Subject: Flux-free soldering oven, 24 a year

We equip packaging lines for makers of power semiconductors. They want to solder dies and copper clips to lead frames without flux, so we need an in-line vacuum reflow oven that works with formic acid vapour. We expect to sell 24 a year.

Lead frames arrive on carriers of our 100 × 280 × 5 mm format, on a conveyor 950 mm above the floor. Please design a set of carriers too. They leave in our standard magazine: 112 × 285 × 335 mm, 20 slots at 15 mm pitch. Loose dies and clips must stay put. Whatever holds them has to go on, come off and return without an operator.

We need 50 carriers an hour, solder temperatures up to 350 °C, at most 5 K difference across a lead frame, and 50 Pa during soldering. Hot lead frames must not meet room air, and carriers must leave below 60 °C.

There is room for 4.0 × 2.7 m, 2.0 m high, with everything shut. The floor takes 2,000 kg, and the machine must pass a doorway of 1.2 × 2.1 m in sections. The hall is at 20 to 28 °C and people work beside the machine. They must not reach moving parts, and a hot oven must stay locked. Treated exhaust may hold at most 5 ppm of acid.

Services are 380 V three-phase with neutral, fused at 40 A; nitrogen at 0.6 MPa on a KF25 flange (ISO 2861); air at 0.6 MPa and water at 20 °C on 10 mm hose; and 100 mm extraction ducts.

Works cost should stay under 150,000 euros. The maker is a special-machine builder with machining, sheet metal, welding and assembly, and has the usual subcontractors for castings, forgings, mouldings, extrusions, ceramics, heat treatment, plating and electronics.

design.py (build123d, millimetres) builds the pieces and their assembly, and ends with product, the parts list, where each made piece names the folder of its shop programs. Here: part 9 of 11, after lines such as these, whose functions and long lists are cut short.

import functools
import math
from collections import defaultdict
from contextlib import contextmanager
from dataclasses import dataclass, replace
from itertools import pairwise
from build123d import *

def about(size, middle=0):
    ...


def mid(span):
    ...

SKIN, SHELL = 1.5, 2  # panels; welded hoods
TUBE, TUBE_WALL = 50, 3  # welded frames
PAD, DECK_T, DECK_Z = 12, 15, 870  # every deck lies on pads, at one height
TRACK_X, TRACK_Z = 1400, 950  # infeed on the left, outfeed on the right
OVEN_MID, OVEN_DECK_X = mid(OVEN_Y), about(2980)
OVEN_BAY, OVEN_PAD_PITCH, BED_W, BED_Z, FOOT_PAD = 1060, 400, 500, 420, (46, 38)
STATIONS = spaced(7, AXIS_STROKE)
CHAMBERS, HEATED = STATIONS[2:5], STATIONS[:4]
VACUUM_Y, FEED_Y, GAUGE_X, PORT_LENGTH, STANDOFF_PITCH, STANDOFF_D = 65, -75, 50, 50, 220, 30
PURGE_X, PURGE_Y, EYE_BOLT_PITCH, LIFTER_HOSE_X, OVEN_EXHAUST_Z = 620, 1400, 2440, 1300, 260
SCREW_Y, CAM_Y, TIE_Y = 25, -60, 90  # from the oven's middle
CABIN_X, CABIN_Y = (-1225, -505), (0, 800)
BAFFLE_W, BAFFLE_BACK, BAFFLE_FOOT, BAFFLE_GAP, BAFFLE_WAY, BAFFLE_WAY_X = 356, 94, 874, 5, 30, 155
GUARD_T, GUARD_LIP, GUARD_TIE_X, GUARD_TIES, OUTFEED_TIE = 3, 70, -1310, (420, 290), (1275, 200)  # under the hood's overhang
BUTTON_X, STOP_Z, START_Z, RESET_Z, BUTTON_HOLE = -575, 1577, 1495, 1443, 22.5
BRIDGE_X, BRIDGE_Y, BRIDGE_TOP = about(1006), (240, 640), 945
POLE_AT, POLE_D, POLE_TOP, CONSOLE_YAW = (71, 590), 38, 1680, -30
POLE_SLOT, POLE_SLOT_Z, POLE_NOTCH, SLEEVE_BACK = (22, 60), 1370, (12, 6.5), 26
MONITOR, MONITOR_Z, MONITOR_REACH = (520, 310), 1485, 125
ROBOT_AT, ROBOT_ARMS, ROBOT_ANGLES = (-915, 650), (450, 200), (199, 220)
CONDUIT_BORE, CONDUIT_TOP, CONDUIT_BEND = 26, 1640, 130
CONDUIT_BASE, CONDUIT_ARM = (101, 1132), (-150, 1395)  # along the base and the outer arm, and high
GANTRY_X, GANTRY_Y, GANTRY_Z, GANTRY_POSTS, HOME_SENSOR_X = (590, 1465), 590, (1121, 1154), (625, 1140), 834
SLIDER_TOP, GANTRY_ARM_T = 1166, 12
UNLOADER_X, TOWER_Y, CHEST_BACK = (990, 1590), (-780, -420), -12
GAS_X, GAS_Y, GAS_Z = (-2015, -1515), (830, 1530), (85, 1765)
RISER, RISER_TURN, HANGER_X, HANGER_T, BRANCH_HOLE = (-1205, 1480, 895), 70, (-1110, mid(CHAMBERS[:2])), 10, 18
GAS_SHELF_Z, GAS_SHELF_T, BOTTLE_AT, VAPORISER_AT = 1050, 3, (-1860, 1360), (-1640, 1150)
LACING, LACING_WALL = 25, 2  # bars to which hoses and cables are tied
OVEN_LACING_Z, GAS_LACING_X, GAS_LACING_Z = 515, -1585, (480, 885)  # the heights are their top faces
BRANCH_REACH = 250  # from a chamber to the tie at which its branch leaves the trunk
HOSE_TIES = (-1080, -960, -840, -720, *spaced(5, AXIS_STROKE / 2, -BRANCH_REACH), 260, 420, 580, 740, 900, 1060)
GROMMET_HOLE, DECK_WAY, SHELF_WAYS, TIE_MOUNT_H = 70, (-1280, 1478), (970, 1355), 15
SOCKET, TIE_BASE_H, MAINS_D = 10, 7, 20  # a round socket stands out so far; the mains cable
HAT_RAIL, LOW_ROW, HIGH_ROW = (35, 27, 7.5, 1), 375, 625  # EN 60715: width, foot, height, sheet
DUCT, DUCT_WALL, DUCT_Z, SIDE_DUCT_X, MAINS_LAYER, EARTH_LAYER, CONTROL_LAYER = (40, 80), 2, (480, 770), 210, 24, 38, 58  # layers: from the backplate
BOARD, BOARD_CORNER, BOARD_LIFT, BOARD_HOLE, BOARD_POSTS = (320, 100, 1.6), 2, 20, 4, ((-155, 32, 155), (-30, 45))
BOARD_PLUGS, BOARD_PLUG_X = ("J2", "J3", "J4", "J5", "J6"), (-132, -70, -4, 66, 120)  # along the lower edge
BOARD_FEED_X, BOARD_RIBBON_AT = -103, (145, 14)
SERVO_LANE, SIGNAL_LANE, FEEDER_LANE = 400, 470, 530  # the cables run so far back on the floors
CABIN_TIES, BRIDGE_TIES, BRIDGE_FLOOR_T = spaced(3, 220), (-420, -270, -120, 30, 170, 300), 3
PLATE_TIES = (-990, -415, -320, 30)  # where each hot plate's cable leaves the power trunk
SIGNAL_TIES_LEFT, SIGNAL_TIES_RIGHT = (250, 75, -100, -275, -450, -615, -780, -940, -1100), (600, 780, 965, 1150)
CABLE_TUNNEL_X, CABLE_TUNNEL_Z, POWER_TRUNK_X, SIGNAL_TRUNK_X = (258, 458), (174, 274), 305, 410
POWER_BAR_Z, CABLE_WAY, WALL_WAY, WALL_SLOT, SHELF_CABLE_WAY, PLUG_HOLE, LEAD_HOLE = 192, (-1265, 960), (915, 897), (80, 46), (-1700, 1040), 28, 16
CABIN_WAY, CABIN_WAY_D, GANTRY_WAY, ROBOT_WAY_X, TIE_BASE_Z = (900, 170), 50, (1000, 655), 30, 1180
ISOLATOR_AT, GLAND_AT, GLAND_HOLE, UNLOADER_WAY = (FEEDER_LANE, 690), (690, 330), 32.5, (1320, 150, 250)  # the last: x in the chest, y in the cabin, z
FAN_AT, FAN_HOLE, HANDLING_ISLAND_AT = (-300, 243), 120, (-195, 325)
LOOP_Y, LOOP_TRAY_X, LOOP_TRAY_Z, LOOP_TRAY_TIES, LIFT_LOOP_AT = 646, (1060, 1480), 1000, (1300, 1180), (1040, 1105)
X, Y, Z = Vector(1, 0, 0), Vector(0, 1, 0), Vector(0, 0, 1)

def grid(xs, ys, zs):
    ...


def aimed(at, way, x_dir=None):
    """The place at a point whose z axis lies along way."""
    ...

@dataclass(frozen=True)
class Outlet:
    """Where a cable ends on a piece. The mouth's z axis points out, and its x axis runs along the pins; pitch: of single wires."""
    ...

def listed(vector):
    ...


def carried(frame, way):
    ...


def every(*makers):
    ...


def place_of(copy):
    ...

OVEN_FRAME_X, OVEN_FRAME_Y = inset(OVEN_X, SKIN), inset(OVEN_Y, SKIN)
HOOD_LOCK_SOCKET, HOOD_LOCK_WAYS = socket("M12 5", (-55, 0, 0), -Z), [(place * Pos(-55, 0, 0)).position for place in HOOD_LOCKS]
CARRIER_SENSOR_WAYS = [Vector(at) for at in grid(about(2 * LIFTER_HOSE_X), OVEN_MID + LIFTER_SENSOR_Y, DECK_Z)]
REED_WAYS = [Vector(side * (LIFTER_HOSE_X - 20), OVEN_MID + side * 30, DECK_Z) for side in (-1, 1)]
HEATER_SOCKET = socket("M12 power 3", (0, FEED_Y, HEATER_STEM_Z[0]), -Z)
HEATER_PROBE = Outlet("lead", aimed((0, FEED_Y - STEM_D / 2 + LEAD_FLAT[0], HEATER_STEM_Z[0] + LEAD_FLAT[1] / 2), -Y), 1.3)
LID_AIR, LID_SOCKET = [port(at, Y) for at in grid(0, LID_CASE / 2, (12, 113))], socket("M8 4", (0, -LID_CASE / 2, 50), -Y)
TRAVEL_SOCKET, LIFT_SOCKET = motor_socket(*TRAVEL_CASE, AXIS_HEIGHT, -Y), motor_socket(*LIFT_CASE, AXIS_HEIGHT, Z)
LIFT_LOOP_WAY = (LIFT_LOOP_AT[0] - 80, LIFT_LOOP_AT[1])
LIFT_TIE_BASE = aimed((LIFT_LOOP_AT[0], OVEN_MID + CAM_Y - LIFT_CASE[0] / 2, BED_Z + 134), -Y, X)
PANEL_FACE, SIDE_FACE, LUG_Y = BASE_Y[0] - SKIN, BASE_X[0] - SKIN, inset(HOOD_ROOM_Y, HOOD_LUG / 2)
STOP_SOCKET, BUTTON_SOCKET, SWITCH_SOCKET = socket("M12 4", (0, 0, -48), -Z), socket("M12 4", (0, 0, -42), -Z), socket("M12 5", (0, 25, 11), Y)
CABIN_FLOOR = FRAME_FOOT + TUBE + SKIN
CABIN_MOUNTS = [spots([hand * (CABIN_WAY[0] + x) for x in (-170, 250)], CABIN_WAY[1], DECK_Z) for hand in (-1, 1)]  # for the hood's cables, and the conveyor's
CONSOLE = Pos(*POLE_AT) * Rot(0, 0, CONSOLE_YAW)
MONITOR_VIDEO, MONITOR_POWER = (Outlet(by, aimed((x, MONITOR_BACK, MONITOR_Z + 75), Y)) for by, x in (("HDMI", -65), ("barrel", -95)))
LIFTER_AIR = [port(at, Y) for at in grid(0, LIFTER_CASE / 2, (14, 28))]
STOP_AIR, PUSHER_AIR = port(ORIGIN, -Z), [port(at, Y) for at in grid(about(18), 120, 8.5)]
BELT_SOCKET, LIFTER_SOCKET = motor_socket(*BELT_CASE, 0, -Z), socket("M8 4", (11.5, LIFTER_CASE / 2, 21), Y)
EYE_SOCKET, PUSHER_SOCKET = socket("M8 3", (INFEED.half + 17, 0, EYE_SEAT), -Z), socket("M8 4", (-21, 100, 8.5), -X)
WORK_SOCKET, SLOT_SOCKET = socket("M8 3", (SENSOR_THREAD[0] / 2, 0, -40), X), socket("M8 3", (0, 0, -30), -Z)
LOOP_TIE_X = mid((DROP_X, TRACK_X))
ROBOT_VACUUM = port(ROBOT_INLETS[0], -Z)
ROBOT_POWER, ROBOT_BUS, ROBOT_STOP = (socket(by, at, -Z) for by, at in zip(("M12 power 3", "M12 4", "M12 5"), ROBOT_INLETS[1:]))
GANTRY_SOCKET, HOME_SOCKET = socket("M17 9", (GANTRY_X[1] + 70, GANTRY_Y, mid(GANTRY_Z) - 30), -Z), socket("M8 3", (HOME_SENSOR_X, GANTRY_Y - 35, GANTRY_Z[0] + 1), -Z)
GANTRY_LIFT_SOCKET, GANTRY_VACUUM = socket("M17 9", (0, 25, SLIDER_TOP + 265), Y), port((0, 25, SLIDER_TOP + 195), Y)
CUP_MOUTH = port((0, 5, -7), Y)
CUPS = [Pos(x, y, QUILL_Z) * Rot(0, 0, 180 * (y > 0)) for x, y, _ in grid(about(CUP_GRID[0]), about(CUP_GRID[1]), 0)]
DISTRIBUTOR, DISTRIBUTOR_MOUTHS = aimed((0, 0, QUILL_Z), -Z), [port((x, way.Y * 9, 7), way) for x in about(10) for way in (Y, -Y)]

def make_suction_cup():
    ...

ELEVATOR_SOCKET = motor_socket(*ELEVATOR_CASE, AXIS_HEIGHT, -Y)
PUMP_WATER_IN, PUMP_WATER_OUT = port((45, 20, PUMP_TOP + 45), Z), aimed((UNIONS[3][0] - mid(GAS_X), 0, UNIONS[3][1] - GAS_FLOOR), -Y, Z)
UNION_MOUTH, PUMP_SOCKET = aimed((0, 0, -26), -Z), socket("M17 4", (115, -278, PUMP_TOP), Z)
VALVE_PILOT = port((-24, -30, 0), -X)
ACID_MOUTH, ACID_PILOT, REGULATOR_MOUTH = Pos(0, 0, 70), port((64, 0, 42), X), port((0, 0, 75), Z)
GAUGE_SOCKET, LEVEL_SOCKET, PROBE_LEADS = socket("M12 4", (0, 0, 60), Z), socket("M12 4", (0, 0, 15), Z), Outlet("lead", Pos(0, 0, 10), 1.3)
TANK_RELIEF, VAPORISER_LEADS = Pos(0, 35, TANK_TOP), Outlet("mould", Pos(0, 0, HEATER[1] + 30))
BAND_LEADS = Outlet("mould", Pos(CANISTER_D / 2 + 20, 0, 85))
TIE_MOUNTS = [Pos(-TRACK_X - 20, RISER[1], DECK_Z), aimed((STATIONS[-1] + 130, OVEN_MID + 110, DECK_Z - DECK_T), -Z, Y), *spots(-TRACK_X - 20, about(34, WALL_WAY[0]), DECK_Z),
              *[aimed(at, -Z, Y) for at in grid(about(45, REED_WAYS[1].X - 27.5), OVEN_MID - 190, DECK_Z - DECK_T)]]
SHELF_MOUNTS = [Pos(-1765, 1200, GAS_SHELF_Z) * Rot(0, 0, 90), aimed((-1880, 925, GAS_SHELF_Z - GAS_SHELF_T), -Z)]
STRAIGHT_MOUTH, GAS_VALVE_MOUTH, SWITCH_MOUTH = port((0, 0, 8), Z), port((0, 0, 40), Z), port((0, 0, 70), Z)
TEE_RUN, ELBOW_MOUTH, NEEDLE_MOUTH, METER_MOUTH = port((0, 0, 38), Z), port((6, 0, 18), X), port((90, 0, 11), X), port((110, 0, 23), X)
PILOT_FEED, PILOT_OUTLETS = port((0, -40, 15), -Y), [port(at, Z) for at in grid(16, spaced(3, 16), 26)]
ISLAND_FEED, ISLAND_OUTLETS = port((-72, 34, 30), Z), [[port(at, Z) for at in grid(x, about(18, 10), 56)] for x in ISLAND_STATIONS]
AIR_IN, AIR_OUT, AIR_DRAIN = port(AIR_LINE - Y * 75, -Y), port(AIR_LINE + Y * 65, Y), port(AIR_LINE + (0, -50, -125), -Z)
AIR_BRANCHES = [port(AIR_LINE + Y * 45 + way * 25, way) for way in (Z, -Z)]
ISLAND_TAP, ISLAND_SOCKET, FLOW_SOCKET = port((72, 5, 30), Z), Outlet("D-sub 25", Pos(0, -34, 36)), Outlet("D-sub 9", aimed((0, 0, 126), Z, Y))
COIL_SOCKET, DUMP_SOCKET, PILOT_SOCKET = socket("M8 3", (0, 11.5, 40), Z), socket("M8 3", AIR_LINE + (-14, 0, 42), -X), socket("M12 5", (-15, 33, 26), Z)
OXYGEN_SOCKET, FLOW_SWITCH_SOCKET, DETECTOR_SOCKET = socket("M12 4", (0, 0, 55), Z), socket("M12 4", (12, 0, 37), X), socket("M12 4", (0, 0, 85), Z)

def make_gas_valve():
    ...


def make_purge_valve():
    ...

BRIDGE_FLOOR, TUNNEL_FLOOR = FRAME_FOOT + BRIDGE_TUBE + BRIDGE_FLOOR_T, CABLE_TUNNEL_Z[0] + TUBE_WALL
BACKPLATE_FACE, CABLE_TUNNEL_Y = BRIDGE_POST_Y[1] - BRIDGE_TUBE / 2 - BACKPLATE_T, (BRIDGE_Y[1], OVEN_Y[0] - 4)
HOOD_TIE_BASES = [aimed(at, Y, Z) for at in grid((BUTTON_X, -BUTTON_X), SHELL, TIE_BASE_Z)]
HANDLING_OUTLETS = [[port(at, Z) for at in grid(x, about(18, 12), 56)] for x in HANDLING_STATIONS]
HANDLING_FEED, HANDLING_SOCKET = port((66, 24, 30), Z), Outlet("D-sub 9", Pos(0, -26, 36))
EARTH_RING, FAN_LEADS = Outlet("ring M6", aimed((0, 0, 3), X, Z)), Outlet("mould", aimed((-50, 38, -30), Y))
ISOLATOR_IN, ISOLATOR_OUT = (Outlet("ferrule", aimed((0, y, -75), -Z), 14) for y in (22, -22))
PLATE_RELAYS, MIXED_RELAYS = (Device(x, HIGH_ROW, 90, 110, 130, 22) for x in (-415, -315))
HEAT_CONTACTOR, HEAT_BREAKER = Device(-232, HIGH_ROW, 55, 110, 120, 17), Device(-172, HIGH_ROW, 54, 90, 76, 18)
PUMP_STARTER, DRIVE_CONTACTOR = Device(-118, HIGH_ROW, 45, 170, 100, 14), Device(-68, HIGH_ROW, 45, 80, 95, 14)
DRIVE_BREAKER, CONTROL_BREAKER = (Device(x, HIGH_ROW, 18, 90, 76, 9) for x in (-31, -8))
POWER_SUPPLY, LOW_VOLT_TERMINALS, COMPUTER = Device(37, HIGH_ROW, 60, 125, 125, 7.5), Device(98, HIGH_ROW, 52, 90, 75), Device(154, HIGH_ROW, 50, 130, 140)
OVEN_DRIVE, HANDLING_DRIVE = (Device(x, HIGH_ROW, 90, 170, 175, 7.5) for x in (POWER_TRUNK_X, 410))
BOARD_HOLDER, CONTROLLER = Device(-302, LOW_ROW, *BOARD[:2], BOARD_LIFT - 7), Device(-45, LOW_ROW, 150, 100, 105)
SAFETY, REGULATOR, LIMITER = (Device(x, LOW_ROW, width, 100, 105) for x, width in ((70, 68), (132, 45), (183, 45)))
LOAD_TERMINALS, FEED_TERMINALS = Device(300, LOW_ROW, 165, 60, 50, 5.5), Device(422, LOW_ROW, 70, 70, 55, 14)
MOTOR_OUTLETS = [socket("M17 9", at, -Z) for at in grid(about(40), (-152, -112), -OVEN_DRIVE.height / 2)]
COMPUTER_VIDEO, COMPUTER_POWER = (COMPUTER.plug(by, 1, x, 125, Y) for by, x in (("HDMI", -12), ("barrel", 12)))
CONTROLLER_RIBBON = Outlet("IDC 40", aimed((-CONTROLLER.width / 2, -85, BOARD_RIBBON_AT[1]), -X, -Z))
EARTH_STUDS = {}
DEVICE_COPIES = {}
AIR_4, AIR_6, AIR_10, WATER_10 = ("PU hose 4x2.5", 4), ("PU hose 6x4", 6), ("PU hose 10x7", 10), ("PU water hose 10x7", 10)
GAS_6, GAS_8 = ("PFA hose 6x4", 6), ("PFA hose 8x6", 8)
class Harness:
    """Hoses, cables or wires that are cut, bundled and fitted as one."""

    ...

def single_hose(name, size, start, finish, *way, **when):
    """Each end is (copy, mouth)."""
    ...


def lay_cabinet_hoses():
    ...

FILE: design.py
def lay_oven_hoses():
    """One trunk runs from the gas cabinet, through the oven's deck and along its rear lacing bar."""
    trunk = Harness("Oven hoses", "@process deck")
    x, (low, high), y = GAS_LACING_X, GAS_LACING_Z, OVEN_FRAME_Y[1] - TUBE - 18
    left_hole, right_hole = grid(about(2 * LIFTER_HOSE_X), OVEN_MID, DECK_Z - DECK_T)

    for number, source in enumerate((("Vapour valve-1", ACID_MOUTH), ("Vapour valve-2", ACID_MOUTH), ("Gas valve-3", GAS_VALVE_MOUTH)), 1):
        trunk.hose(GAS_6, (f"gas valve {number}", *source), (f"gas {number}", f"Chamber tee-{number}", TEE_RUN))
        trunk.hose(AIR_4, (f"pilot {number}", "Valve island-1", ISLAND_OUTLETS[number + 4][1]), (f"vacuum {number}", f"Angle valve-{number}", VALVE_PILOT))
        for move, outlet, inlet in zip(("open", "shut"), ISLAND_OUTLETS[number + 1], LID_AIR):
            trunk.hose(AIR_6, (f"{move} valve {number}", "Valve island-1", outlet), (f"{move} {number}", f"Lid cylinder-{number}", inlet))
    for move, outlet, inlet in zip(("up", "down"), ISLAND_OUTLETS[1], LIFTER_AIR):
        trunk.hose(AIR_4, (f"{move} valve", "Valve island-1", outlet), (move, "Lifter cylinder-2", inlet))
    trunk.hose(GAS_8, ("purge valve", "Purge valve-1", GAS_VALVE_MOUTH), ("purge", "Purge diffuser-1", STRAIGHT_MOUTH))
    trunk.hose(AIR_10, ("air", "Air unit-1", AIR_OUT), ("island", "Valve island-1", ISLAND_FEED))
    trunk.hose(AIR_6, ("pilot air", "Air unit-1", AIR_BRANCHES[0]), ("pilot block", "Pilot block-1", PILOT_FEED))
    trunk.hose(WATER_10, ("water", "Bulkhead union-2", UNION_MOUTH), ("last plate", "Water elbow-5", ELBOW_MOUTH))
    trunk.hose(WATER_10, ("first plate", "Water elbow-2", ELBOW_MOUTH), ("pump", "Vacuum pump-1", PUMP_WATER_IN))

    trunk.fork("shelf", (x, SHELF_WAYS[0], GAS_SHELF_Z + 40), -Z)
    trunk.tie("low", "Gas lacing bar-1", (x, 1150, low), Y)
    trunk.tie("front", "Gas lacing bar-2", (x, 1060, high), Y)
    trunk.tie("rear", "Gas lacing bar-2", (x, 1400, high), Y)
    trunk.tie_to_mount("deck", TIE_MOUNTS[0])
    trunk.tie_to_mount("under deck", TIE_MOUNTS[1])
    bar = {at: trunk.tie(f"bar {at:g}", "Oven lacing bar-2", (at, y, OVEN_LACING_Z), X) for at in HOSE_TIES}
    first, last = bar[HOSE_TIES[0]], bar[HOSE_TIES[-1]]
    trunk.fork("valves", (-1205, 1440, 560), (1, 1, 0))

    trunk.run("gas valve 3", 330, (-1668, 935, 1228), "shelf")
    trunk.run("purge valve", 290, (-1655, 930, 1212), "shelf")
    trunk.run("gas valve 2", 280, (-1615, 960, 1280), "shelf")
    trunk.run("pilot block", (-1780, 1025, 1070), (-1710, 972, 1085), (-1630, 968, 1155), "shelf")
    trunk.run("shelf", 260, (x, SHELF_WAYS[0] + 5, 950), "front", 355, "rear", cover="braid")
    trunk.run("pilot air", 180, (-1620, 1150, 900), "front")
    trunk.run("gas valve 1", 515, (-1610, 1350, 1280), (x, SHELF_WAYS[1], GAS_SHELF_Z), (x, SHELF_WAYS[1] - 10, 940), "rear")
    trunk.run("air", 240, (-1625, 1300, 865), "rear")
    trunk.run("water", 355, (-1660, 960, 395), (-1625, 1070, 480), "low", 590, (-1555, 1250, 560), (-1550, 1290, 860), "rear")
    trunk.run("pump", 640, (-1700, 1230, 700), (-1650, 1300, 890), "rear")
    trunk.run("rear", 220, (x + 22, 1457, 899), (GAS_X[1], RISER[1], 899), "deck", 630, (*DECK_WAY, DECK_Z - DECK_T), (-1250, 1485, 600), first, cover="braid")
    trunk.run("island", 515, (-1305, 1400, 560), (-1250, 1470, 545), first)
    trunk.run("up valve", 165, "valves")
    trunk.run("down valve", 160, "valves")
    trunk.run("valves", 150, *bar.values(), cover="braid")
    trunk.run(bar[HOSE_TIES[2]], 445, (-700, y, 600), (-630, 1440, 720), "purge")
    for number, at in enumerate(CHAMBERS, 1):
        tie, tub, lid = bar[at - BRANCH_REACH], f"tub {number}", f"lid {number}"
        trunk.fork(tub, (at - 130, 1340, 700), -Y)
        trunk.fork(lid, (at, 1410, 490), -Y)
        trunk.run(f"pilot {number}", 120, "valves")
        trunk.run(f"open valve {number}", 160 - 5 * number, "valves")
        trunk.run(f"shut valve {number}", 150 - 10 * number, "valves")
        trunk.run(tie, 320, (at - 150, 1470, 610), tub, cover="braid")
        trunk.run(tub, 245, (at - 70, 1220, 725), f"gas {number}")
        trunk.run(tub, 180, (at - 100, 1255, 750), f"vacuum {number}")
        if at not in HEATED:
            trunk.run(tub, 315, (at - 125, 1170, 760), "first plate")
        trunk.run(tie, 290, (at - 60, 1465, 515), lid, cover="braid")
        trunk.run(lid, 170, (at, 1330, 440), f"open {number}")
        trunk.run(lid, 165, (at, 1330, 533), f"shut {number}")
    trunk.run(last, 475, (1160, 1480, 610), (1180, 1420, 800), "under deck", cover="braid")
    trunk.run("under deck", 265, (1160, 1160, 812), "last plate")
    for move, aside, outlet, inlet in zip(("up", "down"), (4, -4), ISLAND_OUTLETS[0], LIFTER_AIR):
        trunk.run("under deck", 330, (1200, 1235, 815), (1275, OVEN_MID, 805 - aside), *[Vector(right_hole) + (aside, 0, z) for z in (0, DECK_T)], move)
        single_hose(f"Infeed lifter {move}", AIR_4, ("Valve island-1", outlet), ("Lifter cylinder-1", inlet), 490 - 2.5 * aside, (-1298, 1250, 700), Vector(left_hole) - X * aside,
                    after="Lifter cylinder-1")
    single_hose("Water link 1", WATER_10, ("Water elbow-6", ELBOW_MOUTH), ("Water elbow-3", ELBOW_MOUTH), 305, (mid(STATIONS[5:]), OVEN_MID + FEED_Y, 780))
    single_hose("Water link 2", WATER_10, ("Water elbow-4", ELBOW_MOUTH), ("Water elbow-1", ELBOW_MOUTH), 305, (mid(STATIONS[4:6]), OVEN_MID + FEED_Y, 780))


def lay_gripper_hoses():
    for number, copy in enumerate(every(make_suction_cup)):
        gripper, cup = divmod(number, len(CUPS))
        single_hose(f"Cup hose {number + 1}", AIR_4, (f"Vacuum distributor-{gripper + 1}", DISTRIBUTOR_MOUTHS[cup]), (copy, CUP_MOUTH))


def on_device(line, name, device, outlet):
    return line.end(name, DEVICE_COPIES[device], outlet)


def lay_in_ducts(line, layer):
    """Each end drops into the nearer duct, and joins the bundle on its way to the side duct."""
    y, ducts = BACKPLATE_FACE - layer, dict(zip(DUCT_Z, ("Lower duct-1", "Upper duct-1")))
    for (z, copy), inward in zip(ducts.items(), (1, -1)):
        def lay(first, *rest):
            line.run(first, *rest, dressed=True, **({} if first in line.ends else {"in": copy}))

        row, stations = copy.split()[0].lower(), defaultdict(list)
        corner = line.fork(f"{row} corner", (SIDE_DUCT_X, y, z + inward * 70), Z)
        for name, (tip, out) in line.tips.items():
            if 0 < (z - tip.Z) * out.Z < HIGH_ROW - DUCT_Z[0]:
                hand, lane = math.copysign(1, tip.X - SIDE_DUCT_X), z - out.Z * 4
                reach = 80 + 120 * math.floor((abs(tip.X - SIDE_DUCT_X) - 125) / 120)
                if reach < 0:
                    lay(name, (tip.X, y, lane), (SIDE_DUCT_X + hand * 4, y, lane), corner)
                else:
                    stations[hand * reach].append([name, (tip.X, y, lane)])
        for hand in (-1, 1):
            ways = []
            for aside in sorted((aside for aside in stations if aside * hand > 0), key=abs, reverse=True):
                ways += stations[aside]
                if ways[1:]:
                    fork = line.fork(f"{row} {aside:+g}", (SIDE_DUCT_X + aside, y, z), X)
                    for way in ways:
                        lay(*way, fork)
                    ways = [[fork]]
            for way in ways:
                lay(*way, (SIDE_DUCT_X, y, z), corner)
    line.run("lower corner", "upper corner", dressed=True, **{"in": "Side duct-1"})


def wire_backplate_mains():
    line = Harness("Backplate mains", "Interface board-1")

    def through(name, device):
        return [on_device(line, f"{name} {word}", device, device.mains(side)) for word, side in (("in", 1), ("out", -1))]

    feed, loads, supply, *drives = (on_device(line, name, device, device.mains(1)) for name, device in
                                    (("feed", FEED_TERMINALS), ("loads", LOAD_TERMINALS), ("supply", POWER_SUPPLY), ("oven drive", OVEN_DRIVE), ("handling drive", HANDLING_DRIVE)))
    heat_fuse, heat, plates, mixed = through("heat breaker", HEAT_BREAKER), through("heat", HEAT_CONTACTOR), through("relays 1", PLATE_RELAYS), through("relays 2", MIXED_RELAYS)
    drive_fuse, motion, control_fuse, pump = through("drive breaker", DRIVE_BREAKER), through("motion", DRIVE_CONTACTOR), through("control breaker", CONTROL_BREAKER), through("pump", PUMP_STARTER)
    line.wire("L1 L2 L3", "16 mm2 flex", "black", 27.2, feed, heat_fuse[0])
    line.wire("L1_F L2_F L3_F", "16 mm2 flex", "black", 27.2, heat_fuse[1], heat[0])
    for relays in (plates, mixed):
        line.wire("L1_HEAT L2_HEAT L3_HEAT", "6 mm2 flex", "black", 13.6, heat[1], relays[0])
    line.wire("L1 L2 L3", "4 mm2 flex", "black", 3.5, feed, pump[0])
    line.wire("L3 N", "4 mm2 flex", "black", 10, feed, drive_fuse[0])
    line.wire("L2 N", "4 mm2 flex", "black", 1.3, feed, control_fuse[0])
    line.wire("L_FUSED N_FUSED", "2.5 mm2 flex", "black", 10, drive_fuse[1], motion[0])
    line.wire("L_DRIVE N_DRIVE", "2.5 mm2 flex", "black", 3.6, motion[1], loads)
    line.wire("L_DRIVE N_DRIVE", "2.5 mm2 flex", "black", 6.4, motion[1], *drives)
    line.wire("L_CONTROL N_CONTROL", "1.5 mm2 flex", "black", 1.3, control_fuse[1], supply)
    line.wire("PLATE1 PLATE2 PLATE3", "4 mm2 flex", "black", 13.6, plates[1], loads)
    line.wire("PLATE4", "4 mm2 flex", "black", 13.6, mixed[1], loads)
    line.wire("VAPORISER CATALYST", "1.5 mm2 flex", "black", 1.8, mixed[1], loads)
    line.wire("PUMP1 PUMP2 PUMP3", "1.5 mm2 flex", "black", 3.5, pump[1], loads)
    line.wire("N PE", "10 mm2 flex", "blue", 27.2, feed, loads)
    line.wire("PE", "10 mm2 flex", "", 0, feed, line.end("earth", EARTH_STUDS["backplate"], EARTH_RING))
    for unit in (supply, *drives):
        line.wire("PE", "2.5 mm2 flex", "", 0, loads, unit)
    lay_in_ducts(line, MAINS_LAYER)


def wire_backplate_controls():
    line, size, colour = Harness("Backplate controls", "Interface board-1"), "0.5 mm2 flex", "violet"
    plc, safety, regulator, limiter, heat, motion, pump, computer, *drives = (on_device(line, name, device, device.control(1, x)) for name, device, x in (
        ("plc", CONTROLLER, -40), ("safety", SAFETY, 0), ("regulator", REGULATOR, 0), ("limiter", LIMITER, 0), ("heat", HEAT_CONTACTOR, 0), ("motion", DRIVE_CONTACTOR, 0),
        ("pump", PUMP_STARTER, 0), ("computer", COMPUTER, 0), ("oven drive", OVEN_DRIVE, 0), ("handling drive", HANDLING_DRIVE, 0)))
    supply, fuses, plates, mixed = (on_device(line, name, device, device.control(-1)) for name, device in
                                    (("supply", POWER_SUPPLY), ("fuses", LOW_VOLT_TERMINALS), ("relays 1", PLATE_RELAYS), ("relays 2", MIXED_RELAYS)))
    upper_fuses = on_device(line, "upper fuses", LOW_VOLT_TERMINALS, LOW_VOLT_TERMINALS.control(1))
    board = line.board_end("J1", "pluggable", (BOARD_FEED_X, BOARD[1] / 2, 6), Y)
    line.wire("+24V 0V", "1.5 mm2 flex", "red", 8, supply, fuses)
    for amps, *ends in ((1.6, fuses, board), (1.3, fuses, plc), (1.9, fuses, safety), (0.5, fuses, regulator, limiter), (2.3, upper_fuses, computer), (1.5, upper_fuses, *drives)):
        line.wire("+24V 0V", "0.75 mm2 flex", "red", amps, *ends)
    line.wire("0V", size, colour, 0.6, upper_fuses, motion, pump, heat)
    line.wire("MOTION_ON CHECK_OUT", size, colour, 0.2, safety, motion)
    line.wire("CHECK_LINK", size, colour, 0.01, motion, heat)
    line.wire("CHECK_BACK", size, colour, 0.01, heat, safety)
    line.wire("HEAT_SAFE", size, colour, 0.2, safety, limiter)
    line.wire("HEAT_ON", size, colour, 0.2, limiter, heat)
    line.wire("PUMP_ON", size, colour, 0.2, plc, pump)
    line.wire("RESET UNLOCK HEAT_WANTED ALL_SAFE", size, colour, 0.01, plc, safety)
    line.wire("FIRE1 FIRE2 FIRE3 0V", size, colour, 0.02, regulator, plates)
    line.wire("FIRE4 FIRE5 FIRE6 0V", size, colour, 0.02, regulator, mixed)
    patches = [((COMPUTER, -1, -9), (CONTROLLER, 1, 31)), ((CONTROLLER, 1, 49), (OVEN_DRIVE, -1, -9)), ((OVEN_DRIVE, -1, 9), (HANDLING_DRIVE, -1, -9)), ((HANDLING_DRIVE, -1, 9), (REGULATOR, 1, 0))]
    for number, pair in enumerate(patches, 1):
        line.hose(("Cat6 slim patch cable", 3.8), *[(f"bus {number}{tag}", DEVICE_COPIES[device], device.plug("RJ45", side, x, CONTROL_LAYER - 13))
                                                    for tag, (device, side, x) in zip("ab", pair)], amps=0.05)
    lay_in_ducts(line, CONTROL_LAYER)

    ribbon = Harness("Board ribbon", "Interface board-1")
    ends = ribbon.board_end("J7", "IDC", (*BOARD_RIBBON_AT, 11), Z, X), ribbon.end("plc", DEVICE_COPIES[CONTROLLER], CONTROLLER_RIBBON, Y)
    ribbon.cables.append({"kind": "ribbon 40-way", "d": 1, "from": ends[0], "to": ends[1], "amps": 0.02})
    ribbon.run(*ends)


def lay_mains():
    cores = "10 mains cable", MAINS_D
    inlet, feeder = (Harness(name, "Mains gland-1") for name in ("Mains", "Feeder"))
    outside = inlet.end("supply", "Mains gland-1", Outlet("open", aimed((0, 0, 130), -Z)))
    del inlet.ends[outside]["on"]
    inlet.cable(*cores, outside, inlet.end("isolator", "Mains isolator-1", ISOLATOR_IN), "L1_IN L2_IN L3_IN N_IN PE", 31)
    inlet.fork("gland", (15 - SIDE_FACE, *GLAND_AT), X, by="Mains gland-1")
    inlet.run(outside, "gland", (1090, 680, 390), (1050, 600, 620), "isolator")
    feeder.cable(*cores, feeder.end("isolator", "Mains isolator-1", ISOLATOR_OUT), on_device(feeder, "feed", FEED_TERMINALS, FEED_TERMINALS.mains(-1)), "L1 L2 L3 N PE", 31)
    feeder.run("isolator", (1040, FEEDER_LANE - 10, 570), (995, FEEDER_LANE, 290), *cabin_ties(feeder, 1, FEEDER_LANE, 2)[::-1], (480, FEEDER_LANE + 10, 235), "feed")


def cabin_ties(line, right, lane, count):
    """From the bridge outward."""
    hand = 1 if right else -1
    return [line.tie(f"cabin {right + 1} floor {k}", f"Cabin floor-{right + 1}", (hand * (x - mid(CABIN_X)), lane, CABIN_FLOOR), X) for k, x in enumerate(CABIN_TIES[:count], 1)]


def bridge_ties(line, lane, xs):
    return [line.tie(f"bridge {x}", "Bridge floor-1", (x, lane, BRIDGE_FLOOR), X) for x in xs]


def to_unloader(aside):
    """From the unload cabin through both grommets."""
    x, y, level = UNLOADER_WAY
    return (-SIDE_FACE, y, level + aside), (x - 15, y - 50, level + aside), (x, CHEST_BACK, level + aside)


def servo_cables(line, device, *motors):
    """Each motor is (name, copy, outlet[, exit]). Gives the fork under the drive."""
    fork = line.fork("drive", (device.x, BACKPLATE_FACE - 132, 330), Z)
    for motor, outlet in zip(motors, MOTOR_OUTLETS):
        tag, plug = motor[0].upper().replace(" ", ""), on_device(line, f"{motor[0]} drive", device, outlet)
        nets = " ".join(net if net == "PE" else f"{tag}_{net}" for net in ("U", "V", "W", "PE", "BRAKE+", "BRAKE-", "DATA+", "DATA-"))
        line.cable("0.5 screened drag chain cable", 9, line.end(*motor), plug, nets, 2.6)
        line.run(plug, fork)
    return fork


def earth_bond(line, module, terminal, layer=EARTH_LAYER):
    """A wire from a PE terminal, counted from the left, to a module's stud. Gives both ends."""
    pitch = LOAD_TERMINALS.pitch
    clamp = LOAD_TERMINALS.plug("ferrule", -1, (terminal - 0.5) * pitch - LOAD_TERMINALS.width / 2, layer, pitch=pitch)
    ends = on_device(line, f"{module} earth terminal", LOAD_TERMINALS, clamp), line.end(f"{module} earth", EARTH_STUDS[module], EARTH_RING)
    line.wire("PE", "4 mm2 flex", "", 0, *ends[::-1])
    return ends


def lay_power_cables():
    line, bar_y = Harness("Oven power", "@process deck"), OVEN_FRAME_Y[0] + TUBE + 18
    mouth = line.fork("mouth", (POWER_TRUNK_X, BRIDGE_Y[1] + 10, TUNNEL_FLOOR + 32), Y)
    loads = [(f"plate {k}", f"Plate heater-{k}", HEATER_SOCKET, "2.5 silicone cable", 9.5, f"PLATE{k} N PE", 13.6) for k, _ in enumerate(HEATED, 1)]
    loads += [(f"vaporiser {k}", f"Vaporiser heater-{k}", VAPORISER_LEADS, "0.75 silicone cable", 6.4, "VAPORISER N PE", 0.9) for k in (1, 2)]
    loads += [("pump", "Vacuum pump-1", PUMP_SOCKET, "1.5 cable", 8, "PUMP1 PUMP2 PUMP3 PE", 3.5), ("catalyst", "Band heater-1", BAND_LEADS, "0.75 silicone cable", 6.4, "CATALYST N PE", 1.4)]
    pitch = LOAD_TERMINALS.pitch
    x = 3 * pitch - LOAD_TERMINALS.width / 2
    for name, copy, outlet, kind, d, nets, amps in loads:
        width = len(nets.split()) * pitch
        terminals = on_device(line, f"{name} terminals", LOAD_TERMINALS, LOAD_TERMINALS.mains(-1, x + width / 2))
        line.cable(kind, d, line.end(name, copy, outlet), terminals, nets, amps)
        line.run(terminals, mouth)
        x += width
    for module, number in (("oven", 29), ("gas", 30)):
        line.run(earth_bond(line, module, number, MAINS_LAYER)[0], mouth)
    drive = servo_cables(line, OVEN_DRIVE, ("travel", "Travel motor-1", TRAVEL_SOCKET), ("lift", "Lift motor-1", LIFT_SOCKET, -X),
                         ("infeed", "Belt motor-2", BELT_SOCKET), ("outfeed", "Belt motor-3", BELT_SOCKET))
    tunnel = line.tie("tunnel", "Cable tunnel-1", (POWER_TRUNK_X, mid(CABLE_TUNNEL_Y), TUNNEL_FLOOR), Y)
    line.run(drive, (POWER_TRUNK_X, 520, 240), mouth, tunnel, cover="braid")

    def bar(x):
        return line.tie(f"bar {x}", "Oven lacing bar-3", (x, bar_y, POWER_BAR_Z), X)

    def down_to(x, hand=1):
        """From above, a short way along the upper bar, and down to the lower one."""
        step = hand * 70
        upper = line.tie(f"upper {x}", "Oven lacing bar-1", (x - 2 * step, bar_y, OVEN_LACING_Z), X)
        return (x - 3 * step, bar_y + 35, 620), upper, (x - step, bar_y + 22, 470), (x - step, bar_y + 12, 290), bar(x)

    line.run(tunnel, (275, 890, 208), *map(bar, (*PLATE_TIES[::-1], -1140)), cover="braid")
    line.run(tunnel, (345, 895, 200), *map(bar, (470, 720, 1020)))
    for k, (x, tie) in enumerate(zip(HEATED, PLATE_TIES), 1):
        line.run(f"plate {k}", (mid((x, tie - 180)), 1090, 714), *down_to(tie))
    riser = line.fork("riser", (-1260, bar_y + 16, 400), Z)
    line.run("oven earth", (560, 950, 192), bar(470))
    line.run("outfeed", (1240, 1330, 750), (1232, 1170, 785), line.tie_to_mount("under deck", TIE_MOUNTS[4]), (1230, 948, 765), *down_to(1020, -1))
    line.run("infeed", (-1245, 1330, 725), (-1240, 1020, 660), riser, (-1235, bar_y + 10, 260), bar(-1140))
    line.run("travel", (-1305, 990, 455), (-1280, 945, 340), bar(-1140))

    x, y = LIFT_LOOP_AT
    rides = line.tie_to_mount("rides", LIFT_TIE_BASE)
    line.run("lift", (x - 30, OVEN_MID + CAM_Y + 8, BED_Z + 205), (x - 80, y + 25, BED_Z + 170), rides)
    line.run(rides, 430, (x + 175, y, BED_Z + 73), line.tie("stands", "Drive bed-1", (x, y, BED_Z), X))
    line.run("stands", (LIFT_LOOP_WAY[0], y, BED_Z - 8), (880, 1040, 290), bar(720))

    deck = line.tie_to_mount("deck", TIE_MOUNTS[2])
    y = TIE_MOUNTS[2].position.Y
    line.run(riser, (-1268, 948, 740), (CABLE_WAY[0], CABLE_WAY[1] - 14, DECK_Z - DECK_T), deck, cover="braid")
    line.run(deck, (GAS_LACING_X, y, GAS_LACING_Z[1] + 10), (-1640, y - 10, 845), line.fork("down", (-1640, 885, 720), Z), cover="braid")
    for name in ("pump", "catalyst", "gas earth"):
        line.run(name, "down")
    for k, aside in enumerate((-4, 4), 1):
        line.run(f"vaporiser {k}", (-1590 + aside, 1005, 1100), (-1567 + aside, 982 + aside, GAS_SHELF_Z), (-1555 + aside, 930 + aside, 935), deck, cover="braid")

    line = Harness("Handling motors")
    drive = servo_cables(line, HANDLING_DRIVE, ("return", "Belt motor-1", BELT_SOCKET), ("elevator", "Elevator motor-1", ELEVATOR_SOCKET),
                         ("gantry", "Gantry axis-1", GANTRY_SOCKET), ("gantry lift", "Gantry lift-1", GANTRY_LIFT_SOCKET))
    line.hose(AIR_6, ("ejector", "Handling island-1", HANDLING_OUTLETS[4][1]), ("cups", "Gantry lift-1", GANTRY_VACUUM))
    first, second = cabin_ties(line, 1, SERVO_LANE, 2)
    under = line.fork("under deck", (*GANTRY_WAY, 780), Z)
    line.run(drive, (475, 420, 230), first, second, (1050, 280, 225), *to_unloader(-12), "elevator")
    line.run("ejector", (-90, 350, 300), *bridge_ties(line, SERVO_LANE, BRIDGE_TIES[4:]), first)
    line.run("return", (820, 470, 380), first)
    for module, number, aside, way in (("unload", 29, -4, [first]), ("unloader", 30, 4, [second, (1040, 250, 235), *to_unloader(0)])):
        terminal, stud = earth_bond(line, module, number)
        line.run(terminal, (385 + aside, 520, 280), (480, 435 + aside, 245), first)
        line.run(*way, stud)
    tray = [line.tie(f"tray {x}", "Loop tray-1", (x, LOOP_Y, LOOP_TRAY_Z - SHELL), X, -Z) for x in LOOP_TRAY_TIES]
    line.run("gantry", (LOOP_TRAY_X[1] + 15, GANTRY_Y + 22, LOOP_TRAY_Z - 18), (TRACK_X + 20, LOOP_Y, LOOP_TRAY_Z - 8), *tray, (GANTRY_WAY[0] + 35, LOOP_Y - 10, 920), under, (850, 450, 380), first)
    rides = line.tie("rides", "Gantry arm-1", (TRACK_X, LOOP_Y, SLIDER_TOP + GANTRY_ARM_T), X)
    line.run("gantry lift", (TRACK_X - 55, LOOP_Y - 60, 1370), (TRACK_X - 75, LOOP_Y - 5, 1240), rides)
    line.run("cups", (TRACK_X - 50, LOOP_Y - 90, 1320), (TRACK_X - 65, LOOP_Y - 15, 1230), rides)
    line.run(rides, 690, (TRACK_X + 140, LOOP_Y, 1095), (TRACK_X, LOOP_Y, 1010), line.tie("stands", "Loop tray-1", (LOOP_TIE_X, LOOP_Y, LOOP_TRAY_Z), X), cover="spiral")
    line.run("stands", (GANTRY_WAY[0] + 10, LOOP_Y, 940), under)

    line = Harness("Robot supply")
    terminals = on_device(line, "terminals", LOAD_TERMINALS, LOAD_TERMINALS.mains(-1, 1.5 * pitch - LOAD_TERMINALS.width / 2))
    line.cable("2.5 cable", 9.5, line.end("robot", "Robot base-1", ROBOT_POWER), terminals, "L_DRIVE N_DRIVE PE", 3.6)
    line.hose(AIR_6, ("ejector", "Handling island-1", HANDLING_OUTLETS[0][1]), ("cups", "Robot base-1", ROBOT_VACUUM))
    ties = bridge_ties(line, SERVO_LANE, BRIDGE_TIES[3::-1])
    under = line.fork("under deck", (ROBOT_AT[0] + 5, ROBOT_AT[1], 690), Z)
    line.run(terminals, (222, 520, 285), (190, 425, 245), *ties, *cabin_ties(line, 0, SERVO_LANE, 2), (-975, 480, 330), under, "robot")
    line.run("ejector", (-290, 360, 290), ties[-1])
    line.run("cups", under)
    for module, number, aside, tie in (("load", 3, 0, "cabin 1 floor 1"), ("bridge", 6, 10, ties[0])):
        terminal, stud = earth_bond(line, module, number)
        line.run(terminal, (236 + aside, 515, 292), (198 + aside, 415 - aside, 250), ties[0])
        line.run(tie, stud)

def lay_signal_cables():
    """One tree: the plugs of the lower row, a branch to each cabin, and the trunk through the oven to the gas cabinet."""
    line = Harness("Signal cables", "@process deck")
    floor = bridge_ties(line, SIGNAL_LANE, BRIDGE_TIES)
    left, (right, far_right) = cabin_ties(line, 0, SIGNAL_LANE, 1)[0], cabin_ties(line, 1, SIGNAL_LANE, 2)
    tunnel = line.tie("tunnel", "Cable tunnel-1", (SIGNAL_TRUNK_X, mid(CABLE_TUNNEL_Y), TUNNEL_FLOOR), Y)
    line.run(left, *floor, right, far_right, cover="braid")
    line.run(floor[-1], (SIGNAL_TRUNK_X - 12, 550, 198), tunnel, cover="braid")
    for ref, x, tie in zip(BOARD_PLUGS, BOARD_PLUG_X, (left, floor[1], floor[2], floor[2], floor[2])):
        line.run(line.board_end(ref, "pluggable", (x, -BOARD[1] / 2, 5), -Y), tie)
    for name, device, poles, x, depth, tie in (("analogue", CONTROLLER, 15, -55, 45, 3), ("load safety", SAFETY, 13, -22, 72, 2), ("unload safety", SAFETY, 14, 0, 45, 4),
                                               ("oven safety", SAFETY, 17, 22, 45, 4), ("regulator", REGULATOR, 12, 0, 45, 5), ("limiter", LIMITER, 13, 0, 45, 5),
                                               ("oven sensors", CONTROLLER, 6, 15, 35, 3), ("track sensors", CONTROLLER, 12, 45, 35, 2), ("extraction", SAFETY, 9, -22, 24, 4)):
        line.run(on_device(line, name, device, device.plug(f"pluggable 3.81 {poles}", -1, x, depth, Y)), floor[tie])

    def signal(name, copy, outlet, plug, nets, amps=0.03, kind="0.25 sensor cable", **more):
        """A star in a net's name stands for the device."""
        line.cable(kind, 4.5, line.end(name, copy, outlet, **more), plug, nets.replace("*", name.upper().replace(" ", "_")), amps)
        return name

    def analogue(name, copy, outlet, nets="*+ - *", amps=0.02):
        return signal(name, copy, outlet, "analogue", nets, amps, "0.25 screened cable")

    def interlock(name, copy, plug, outlet=SWITCH_SOCKET, **more):
        return signal(name, copy, outlet, plug, "+24V *_A 0V *_B *_LOCK", 0.2, **more)

    def extraction(name, copy):
        return signal(name, copy, OXYGEN_SOCKET, "extraction", "+24V - 0V *_GOOD", 0.09)

    def thermocouple(number, copy, outlet):
        name = line.end(f"probe {number}", copy, outlet)
        line.cable("0.22 type K extension cable", 3.4, name, "regulator", f"K{number}+ K{number}-", 0.001)
        line.cable("0.22 type K extension cable", 3.4, name, "limiter", f"- - LIMIT{number}+ LIMIT{number}-", 0.001)
        return name

    def to_controller(size, unit, x, depth, tie, by=None):
        line.hose(size, unit, (f"{unit[0]} plc", DEVICE_COPIES[CONTROLLER], CONTROLLER.plug(by or unit[2].by, -1, x, depth, Y)), amps=0.3)
        line.run(f"{unit[0]} plc", floor[tie])
        return unit[0]

    line.run(signal("fan", "Filter fan-1", FAN_LEADS, "J4", "+24V_IO 0V", 0.2), floor[2])
    line.run(to_controller(("9-core valve cable", 6), ("handling island", "Handling island-1", HANDLING_SOCKET), 50, 85, 2), (-225, 350, 320), (-220, 445, 260), floor[2])
    line.hose(AIR_6, ("air tap", "Valve island-1", ISLAND_TAP), ("handling air", "Handling island-1", HANDLING_FEED))
    line.run("handling air", (-95, 410, 275), floor[3])

    for side, (cabin, hand, plug, tie) in enumerate((("load", -1, "J2", left), ("unload", 1, "J3", right))):
        def at(x, y, z):
            return hand * x, y, z

        safety, (way_x, way_y) = f"{cabin} safety", CABIN_WAY
        hood, track = (line.tie_to_mount(f"{cabin} {name}", mount) for name, mount in zip(("hood", "track"), CABIN_MOUNTS[side]))
        buttons, under = line.fork(f"{cabin} buttons", at(-BUTTON_X, 70, 1320), (0, 0.5, 1)), line.fork(f"{cabin} deck", at(way_x, way_y, 780), Z)
        line.run(signal(f"{cabin} stop", f"Emergency stop-{side + 1}", STOP_SOCKET, safety, "*_A1 *_A2 *_B1 *_B2"), at(-BUTTON_X, 145, STOP_Z - 70), buttons)
        for name, z, aside in (("start", START_Z, 8), ("reset", RESET_Z, -8)):
            button = signal(f"{cabin} {name}", f"{name.capitalize()} button-{side + 1}", BUTTON_SOCKET, plug, "+24V_IO OUT_* - IN_*")
            line.run(button, at(aside - BUTTON_X, 125, z - 40), buttons)
        base = line.tie_to_mount(f"{cabin} face", HOOD_TIE_BASES[side])
        line.run(buttons, base, at(595, 115, 985), hood, at(way_x - 12, way_y, DECK_Z - 5), under, at(860, 330, 330), tie)
        line.run(interlock(f"{cabin} door", f"Door switch-{side + 3}", safety), at(way_x - 8, way_y - 18, 930), under)
        for number, (name, nets) in enumerate((("sender", "+24V_IO 0V"), ("eye", "+24V_IO 0V IN_*")), 2 * side + 1):
            head = signal(f"{cabin} {name}", f"Light barrier-{number}", EYE_SOCKET, plug, nets)
            line.run(head, line.tips[head][0] + at(-40, -20, -30), track)
            del line.ends[head]["after"]  # plugged before it is screwed down
        line.run(track, at(way_x + 12, way_y, DECK_Z - 5), under)
        jig = signal(f"{cabin} jig", f"Work sensor-{side + 1}", WORK_SOCKET, "track sensors", "+24V 0V IN_*")
        aside = math.copysign(1, line.tips[jig][0].X - hand * way_x)
        line.run(jig, line.tips[jig][0] + (-aside * 45, -50, 6), (hand * way_x + aside * 8, way_y + 14, DECK_Z - 5), under)
        del line.ends[jig]["after"]  # plugged before the bed is lowered
        line.hose(AIR_4, (f"{cabin} pin valve", "Handling island-1", HANDLING_OUTLETS[side + 1][1]), (f"{cabin} pin", f"Stop cylinder-{side + 1}", STOP_AIR))
        if side:
            on_guard = [line.tie("outfeed guard", "Outfeed guard-1", (*OUTFEED_TIE, DECK_Z), X)]
        else:
            on_guard = [line.tie(f"guard {y}", "Infeed guard-1", (GUARD_TIE_X, y, DECK_Z), Y) for y in GUARD_TIES]
        line.run(f"{cabin} pin", line.tips[f"{cabin} pin"][0] + at(-35, -40, -16), *on_guard, track)
        line.run(f"{cabin} pin valve", (HANDLING_ISLAND_AT[0] + hand * 70, 415, 300), floor[3 * side])
    pusher, baffle = line.fork("pusher", (1315, -150, 950), (0, 1, -0.5)), line.fork("baffle", (TRACK_X - BAFFLE_WAY_X, BAFFLE_BACK - 10, DECK_Z + 14), Y)
    for move, outlet, inlet, aside in zip(("out", "in"), HANDLING_OUTLETS[3], PUSHER_AIR, (-3, 3)):
        line.hose(AIR_4, (f"push {move} valve", "Handling island-1", outlet), (f"push {move}", "Pusher cylinder-1", inlet))
        line.run(f"push {move} valve", (-110, 400, 290 - aside), floor[3])
        line.run(f"push {move}", (1360, -195 + aside, 985), pusher)
    line.run(signal("push", "Pusher cylinder-1", PUSHER_SOCKET, "track sensors", "+24V IN_*_OUT - IN_*_IN"), (1308, -225, 978), pusher)
    line.run(pusher, (1305, -40, 905), baffle, (1215, 155, 890), "unload track")
    line.run(signal("slots", "Slot sensor-1", SLOT_SOCKET, "track sensors", "+24V 0V IN_*"), (1375, -140, 895), (1310, -20, 885), baffle)
    under = line.fork("robot", (ROBOT_AT[0] + 55, ROBOT_AT[1], 690), Z)
    line.run(to_controller(("Cat6 cable", 6), ("robot bus", "Robot base-1", ROBOT_BUS), 15, 85, 2, "RJ45"), under, (-800, 530, 320), left)
    line.run(signal("robot stop", "Robot base-1", ROBOT_STOP, "load safety", "*_A1 *_A2 *_B1 *_B2"), under)
    line.run(signal("home", "Home sensor-1", HOME_SOCKET, "J3", "+24V_IO 0V IN_*"), (HOME_SENSOR_X, GANTRY_Y, DECK_Z - 8), (780, 500, 320), right)
    line.run(far_right, (1070, 380, 255), *to_unloader(12), (1325, -560, 195), interlock("magazine door", "Door switch-1", "unload safety"))

    def bar(x):
        return line.tie(f"bar {x:g}", "Oven lacing bar-1", (x, OVEN_FRAME_Y[0] + TUBE + 20, OVEN_LACING_Z - LACING), X, -Z)

    riser = line.fork("riser", (SIGNAL_TRUNK_X, 925, 340), Z)
    line.run(tunnel, (SIGNAL_TRUNK_X, 890, 245), riser, *map(bar, SIGNAL_TIES_LEFT), cover="braid")
    line.run(riser, *map(bar, SIGNAL_TIES_RIGHT))
    for number, x in enumerate(CHAMBERS, 1):
        lid = signal(f"lid {number}", f"Lid cylinder-{number}", LID_SOCKET, "J5", "+24V_IO IN_*_OPEN - IN_*_SHUT")
        gauge = analogue(f"gauge {number}", f"Pressure transmitter-{number}", GAUGE_SOCKET)
        fork = line.fork(f"tub {number}", (x + 120, 1060, 700), (0.2, -1, -1))
        line.run(gauge, (x + 85, 1165, 730), fork, (x + 150, 975, 540), bar(x + BRANCH_REACH))
        line.run(lid, (x + 80, 985, 470), bar(x + BRANCH_REACH))
        if x in HEATED:
            line.run(thermocouple(number + 2, f"Plate heater-{number + 2}", HEATER_PROBE), (x + 60, 1085, 800), fork)
    line.run(analogue("oxygen", "Oxygen sensor-1", OXYGEN_SOCKET, "+24V - 0V *", 0.4), (600, 1345, 715), (500, 1150, 735), fork)
    lifters = [signal(f"lifter {number}", f"Lifter cylinder-{number}", LIFTER_SOCKET, "J5", "+24V_IO IN_*_UP - IN_*_DOWN") for number in (1, 2)]
    carriers = [signal(f"carrier {number}", f"Work sensor-{number + 2}", WORK_SOCKET, "oven sensors", "+24V 0V IN_*") for number in (1, 2)]
    line.run(lifters[0], REED_WAYS[0] - Z * 8, (-1270, 1110, 660), (-1235, 990, 500), bar(-1100))
    line.run(carriers[0], CARRIER_SENSOR_WAYS[0] - Z * 8, (-1270, 1260, 740), (-1255, 1110, 640), (-1225, 1000, 495), bar(-1100))
    line.run(lifters[1], REED_WAYS[1] - Z * 8, (1278, 1190, 822), line.tie_to_mount("under deck", TIE_MOUNTS[5]), (1268, 945, 760), (1255, 950, 520), bar(1150))
    line.run(carriers[1], CARRIER_SENSOR_WAYS[1] - Z * 8, (1280, 1285, 805), (1255, 1170, 828), "under deck")
    duct = line.fork("duct", (1265, 975, 340), (0, -1, 1))
    line.run(extraction("oven draught", "Airflow switch-1"), duct, (1255, 945, 420), bar(1150))
    line.run(extraction("oven fumes", "Duct gas detector-1"), (1290, 1420, 262), (1240, 1340, 268), (1250, 1100, 285), duct)
    line.run(thermocouple(1, "Plate heater-1", HEATER_PROBE), (-1090, 1085, 812), (-1165, 1070, 760), (-1190, 975, 540), bar(-1100))
    line.run(thermocouple(2, "Plate heater-2", HEATER_PROBE), (-660, 1085, 812), (-590, 1070, 760), (-560, 975, 540), bar(-450))
    for number, (x, tie) in enumerate(((-1055, -940), (1055, 965)), 1):  # one output withdraws both bolts
        lock = signal(f"hood lock {number}", f"Hood lock-{number}", HOOD_LOCK_SOCKET, "oven safety", "+24V *_A 0V *_B HOOD_UNLOCK", 0.2)
        line.run(lock, (x, 956, 555), bar(tie))
    line.run(to_controller(("25-core valve cable", 9), ("oven island", "Valve island-1", ISLAND_SOCKET), -20, 45, 3), (-1240, 1250, 570), (-1210, 1040, 490), bar(-1100))
    line.run("air tap", (-1185, 1280, 565), (-1185, 1040, 490), bar(-1100))

    gas = line.fork("gas", (GAS_LACING_X, TIE_MOUNTS[3].position.Y, GAS_LACING_Z[1] + 13), X)
    shelf, behind, below = line.fork("shelf", (*SHELF_CABLE_WAY, GAS_SHELF_Z), Z), *(line.tie_to_mount(*pair) for pair in zip(("on shelf", "under shelf"), SHELF_MOUNTS))
    line.run(bar(-1100), (-1225, 962, 520), (-1262, 972, 700), (CABLE_WAY[0], CABLE_WAY[1] + 12, DECK_Z - DECK_T), line.tie_to_mount("deck", TIE_MOUNTS[3]), gas, (-1670, 985, 935), shelf, cover="braid")
    for number, (copy, x) in enumerate(zip(every(make_gas_valve, make_purge_valve), (-1808, -1792, -1735, -1706)), 1):
        line.run(signal(f"gas {number}", copy, COIL_SOCKET, "J4", "+24V_IO - OUT_*", 0.17, exit=Y), (x, 985, 1145), shelf)
    line.run(signal("acid", "Pilot block-1", PILOT_SOCKET, "J4", "+24V_IO OUT_*_1 - OUT_*_2 OUT_*_3", 0.13), (-1795, 1130, 1190), (-1720, 1060, 1140), shelf)
    line.run(analogue("flow", "Flow controller-1", FLOW_SOCKET, "- *_READ +24V 0V - *_SET", 0.17), (-1850, 1075, 1265), (-1725, 1045, 1170), shelf)
    line.run(signal("level", "Level switch-1", LEVEL_SOCKET, "J6", "+24V_IO IN_*_LOW - IN_*_HIGH"), (-1700, 1115, 1455), (-1728, 1090, 1320), shelf)
    line.run(analogue("gauge 4", "Tank transmitter-1", GAUGE_SOCKET), (-1660, 1105, 1510), (-1712, 1078, 1330), shelf)
    line.run(extraction("gas draught", "Airflow switch-2"), (-1925, 970, 1660), (-1850, 995, 1430), (-1722, 1040, 1250), shelf)
    line.run(thermocouple(5, "Thermocouple-1", PROBE_LEADS), (-1665, 1030, 1098), shelf)
    line.run(signal("detector", "Gas detector-1", DETECTOR_SOCKET, "J6", "+24V_IO - 0V IN_*", 0.09), (-1690, 1425, 1230), (-1715, 1275, 1125), behind, (-1762, 1085, 1105), shelf)
    line.run(signal("dump", "Air unit-1", DUMP_SOCKET, "oven safety", "AIR_ON 0V", 0.09), (-1730, 1070, 850), (-1675, 955, 880), gas)
    line.run(thermocouple(6, "Thermocouple-2", PROBE_LEADS), (-1785, 945, 790), (-1690, 930, 880), gas)
    line.run(signal("water", "Flow switch-1", FLOW_SWITCH_SOCKET, "J6", "+24V_IO - 0V IN_*"), (-1925, 1050, 750), (-1950, 940, 980), below, (-1720, 915, 960), gas)
    line.run(interlock("gas door", "Door switch-2", "oven safety", exit=Z), (-1945, 975, 500), (-1945, 928, 980), below)
    for words, key in ((line.ends["gas door"], "on"), (line.holds[behind][0], "tie")):
        words["after"] = words[key]  # before pump and vaporiser stand in the way


def lay_robot_conduit():
    """The robot's controller lies in its base; an arched conduit feeds the motors in its outer arm."""
    line = Harness("Robot conduit", "Robot base-1")
    glands = [Outlet("mould", Pos(x, 0, z)) for x, z in (CONDUIT_BASE, CONDUIT_ARM)]
    line.hose(("robot cable", 10), ("base", "Robot base-1", glands[0]), ("arm", "Robot outer arm-1", glands[1]), amps=3)
    foot, head = (Vector(tip.X, tip.Y, CONDUIT_TOP) for tip, _ in line.tips.values())
    over, down = (head - foot).normalized() * CONDUIT_BEND, -Z * CONDUIT_BEND
    line.run("base", foot + down * 2, foot + down, foot + over, head - over, head + down, "arm", cover=f"conduit {CONDUIT_BORE}")


def lay_monitor_cables():
    leads = (("video", ("HDMI slim cable", 4), COMPUTER_VIDEO, MONITOR_VIDEO, 0.05, -3), ("power", ("24 V lead", 3.5), COMPUTER_POWER, MONITOR_POWER, 1.1, 3))
    for name, size, source, sink, amps, aside in leads:
        line, exit = Harness(f"Monitor {name}", "Monitor-1"), POLE_SLOT_Z
        line.hose(size, (name, "Industrial computer-1", source), (f"monitor {name}", "Monitor-1", sink), amps=amps)
        inside = [(CONSOLE * Pos(aside, y, z)).position for y, z in ((-6, DECK_Z), (0, DECK_Z + 120), (-5, exit - 90), (POLE_D / 2, exit))]
        outside = [(CONSOLE * Pos(x - 4 * aside, y, z)).position for x, y, z in ((-35, 70, MONITOR_Z - 15), (-70, 25, MONITOR_Z + 65))]
        line.run(name, (110 + aside, 520, 830), *inside, *outside, f"monitor {name}")


def wire_line():
    lay_cabinet_hoses()
    lay_oven_hoses()
    lay_gripper_hoses()
    wire_backplate_mains()
    wire_backplate_controls()
    lay_mains()
    lay_power_cables()
    lay_signal_cables()
    lay_robot_conduit()
    lay_monitor_cables()


# ==== The whole line ====
def kf_mates(*makers):
    """The flange at the origin of each copy."""
    return [[copy, "KF25 flange", listed(place_of(copy).position), listed(carried(place_of(copy), -Z))] for copy in every(*makers)]
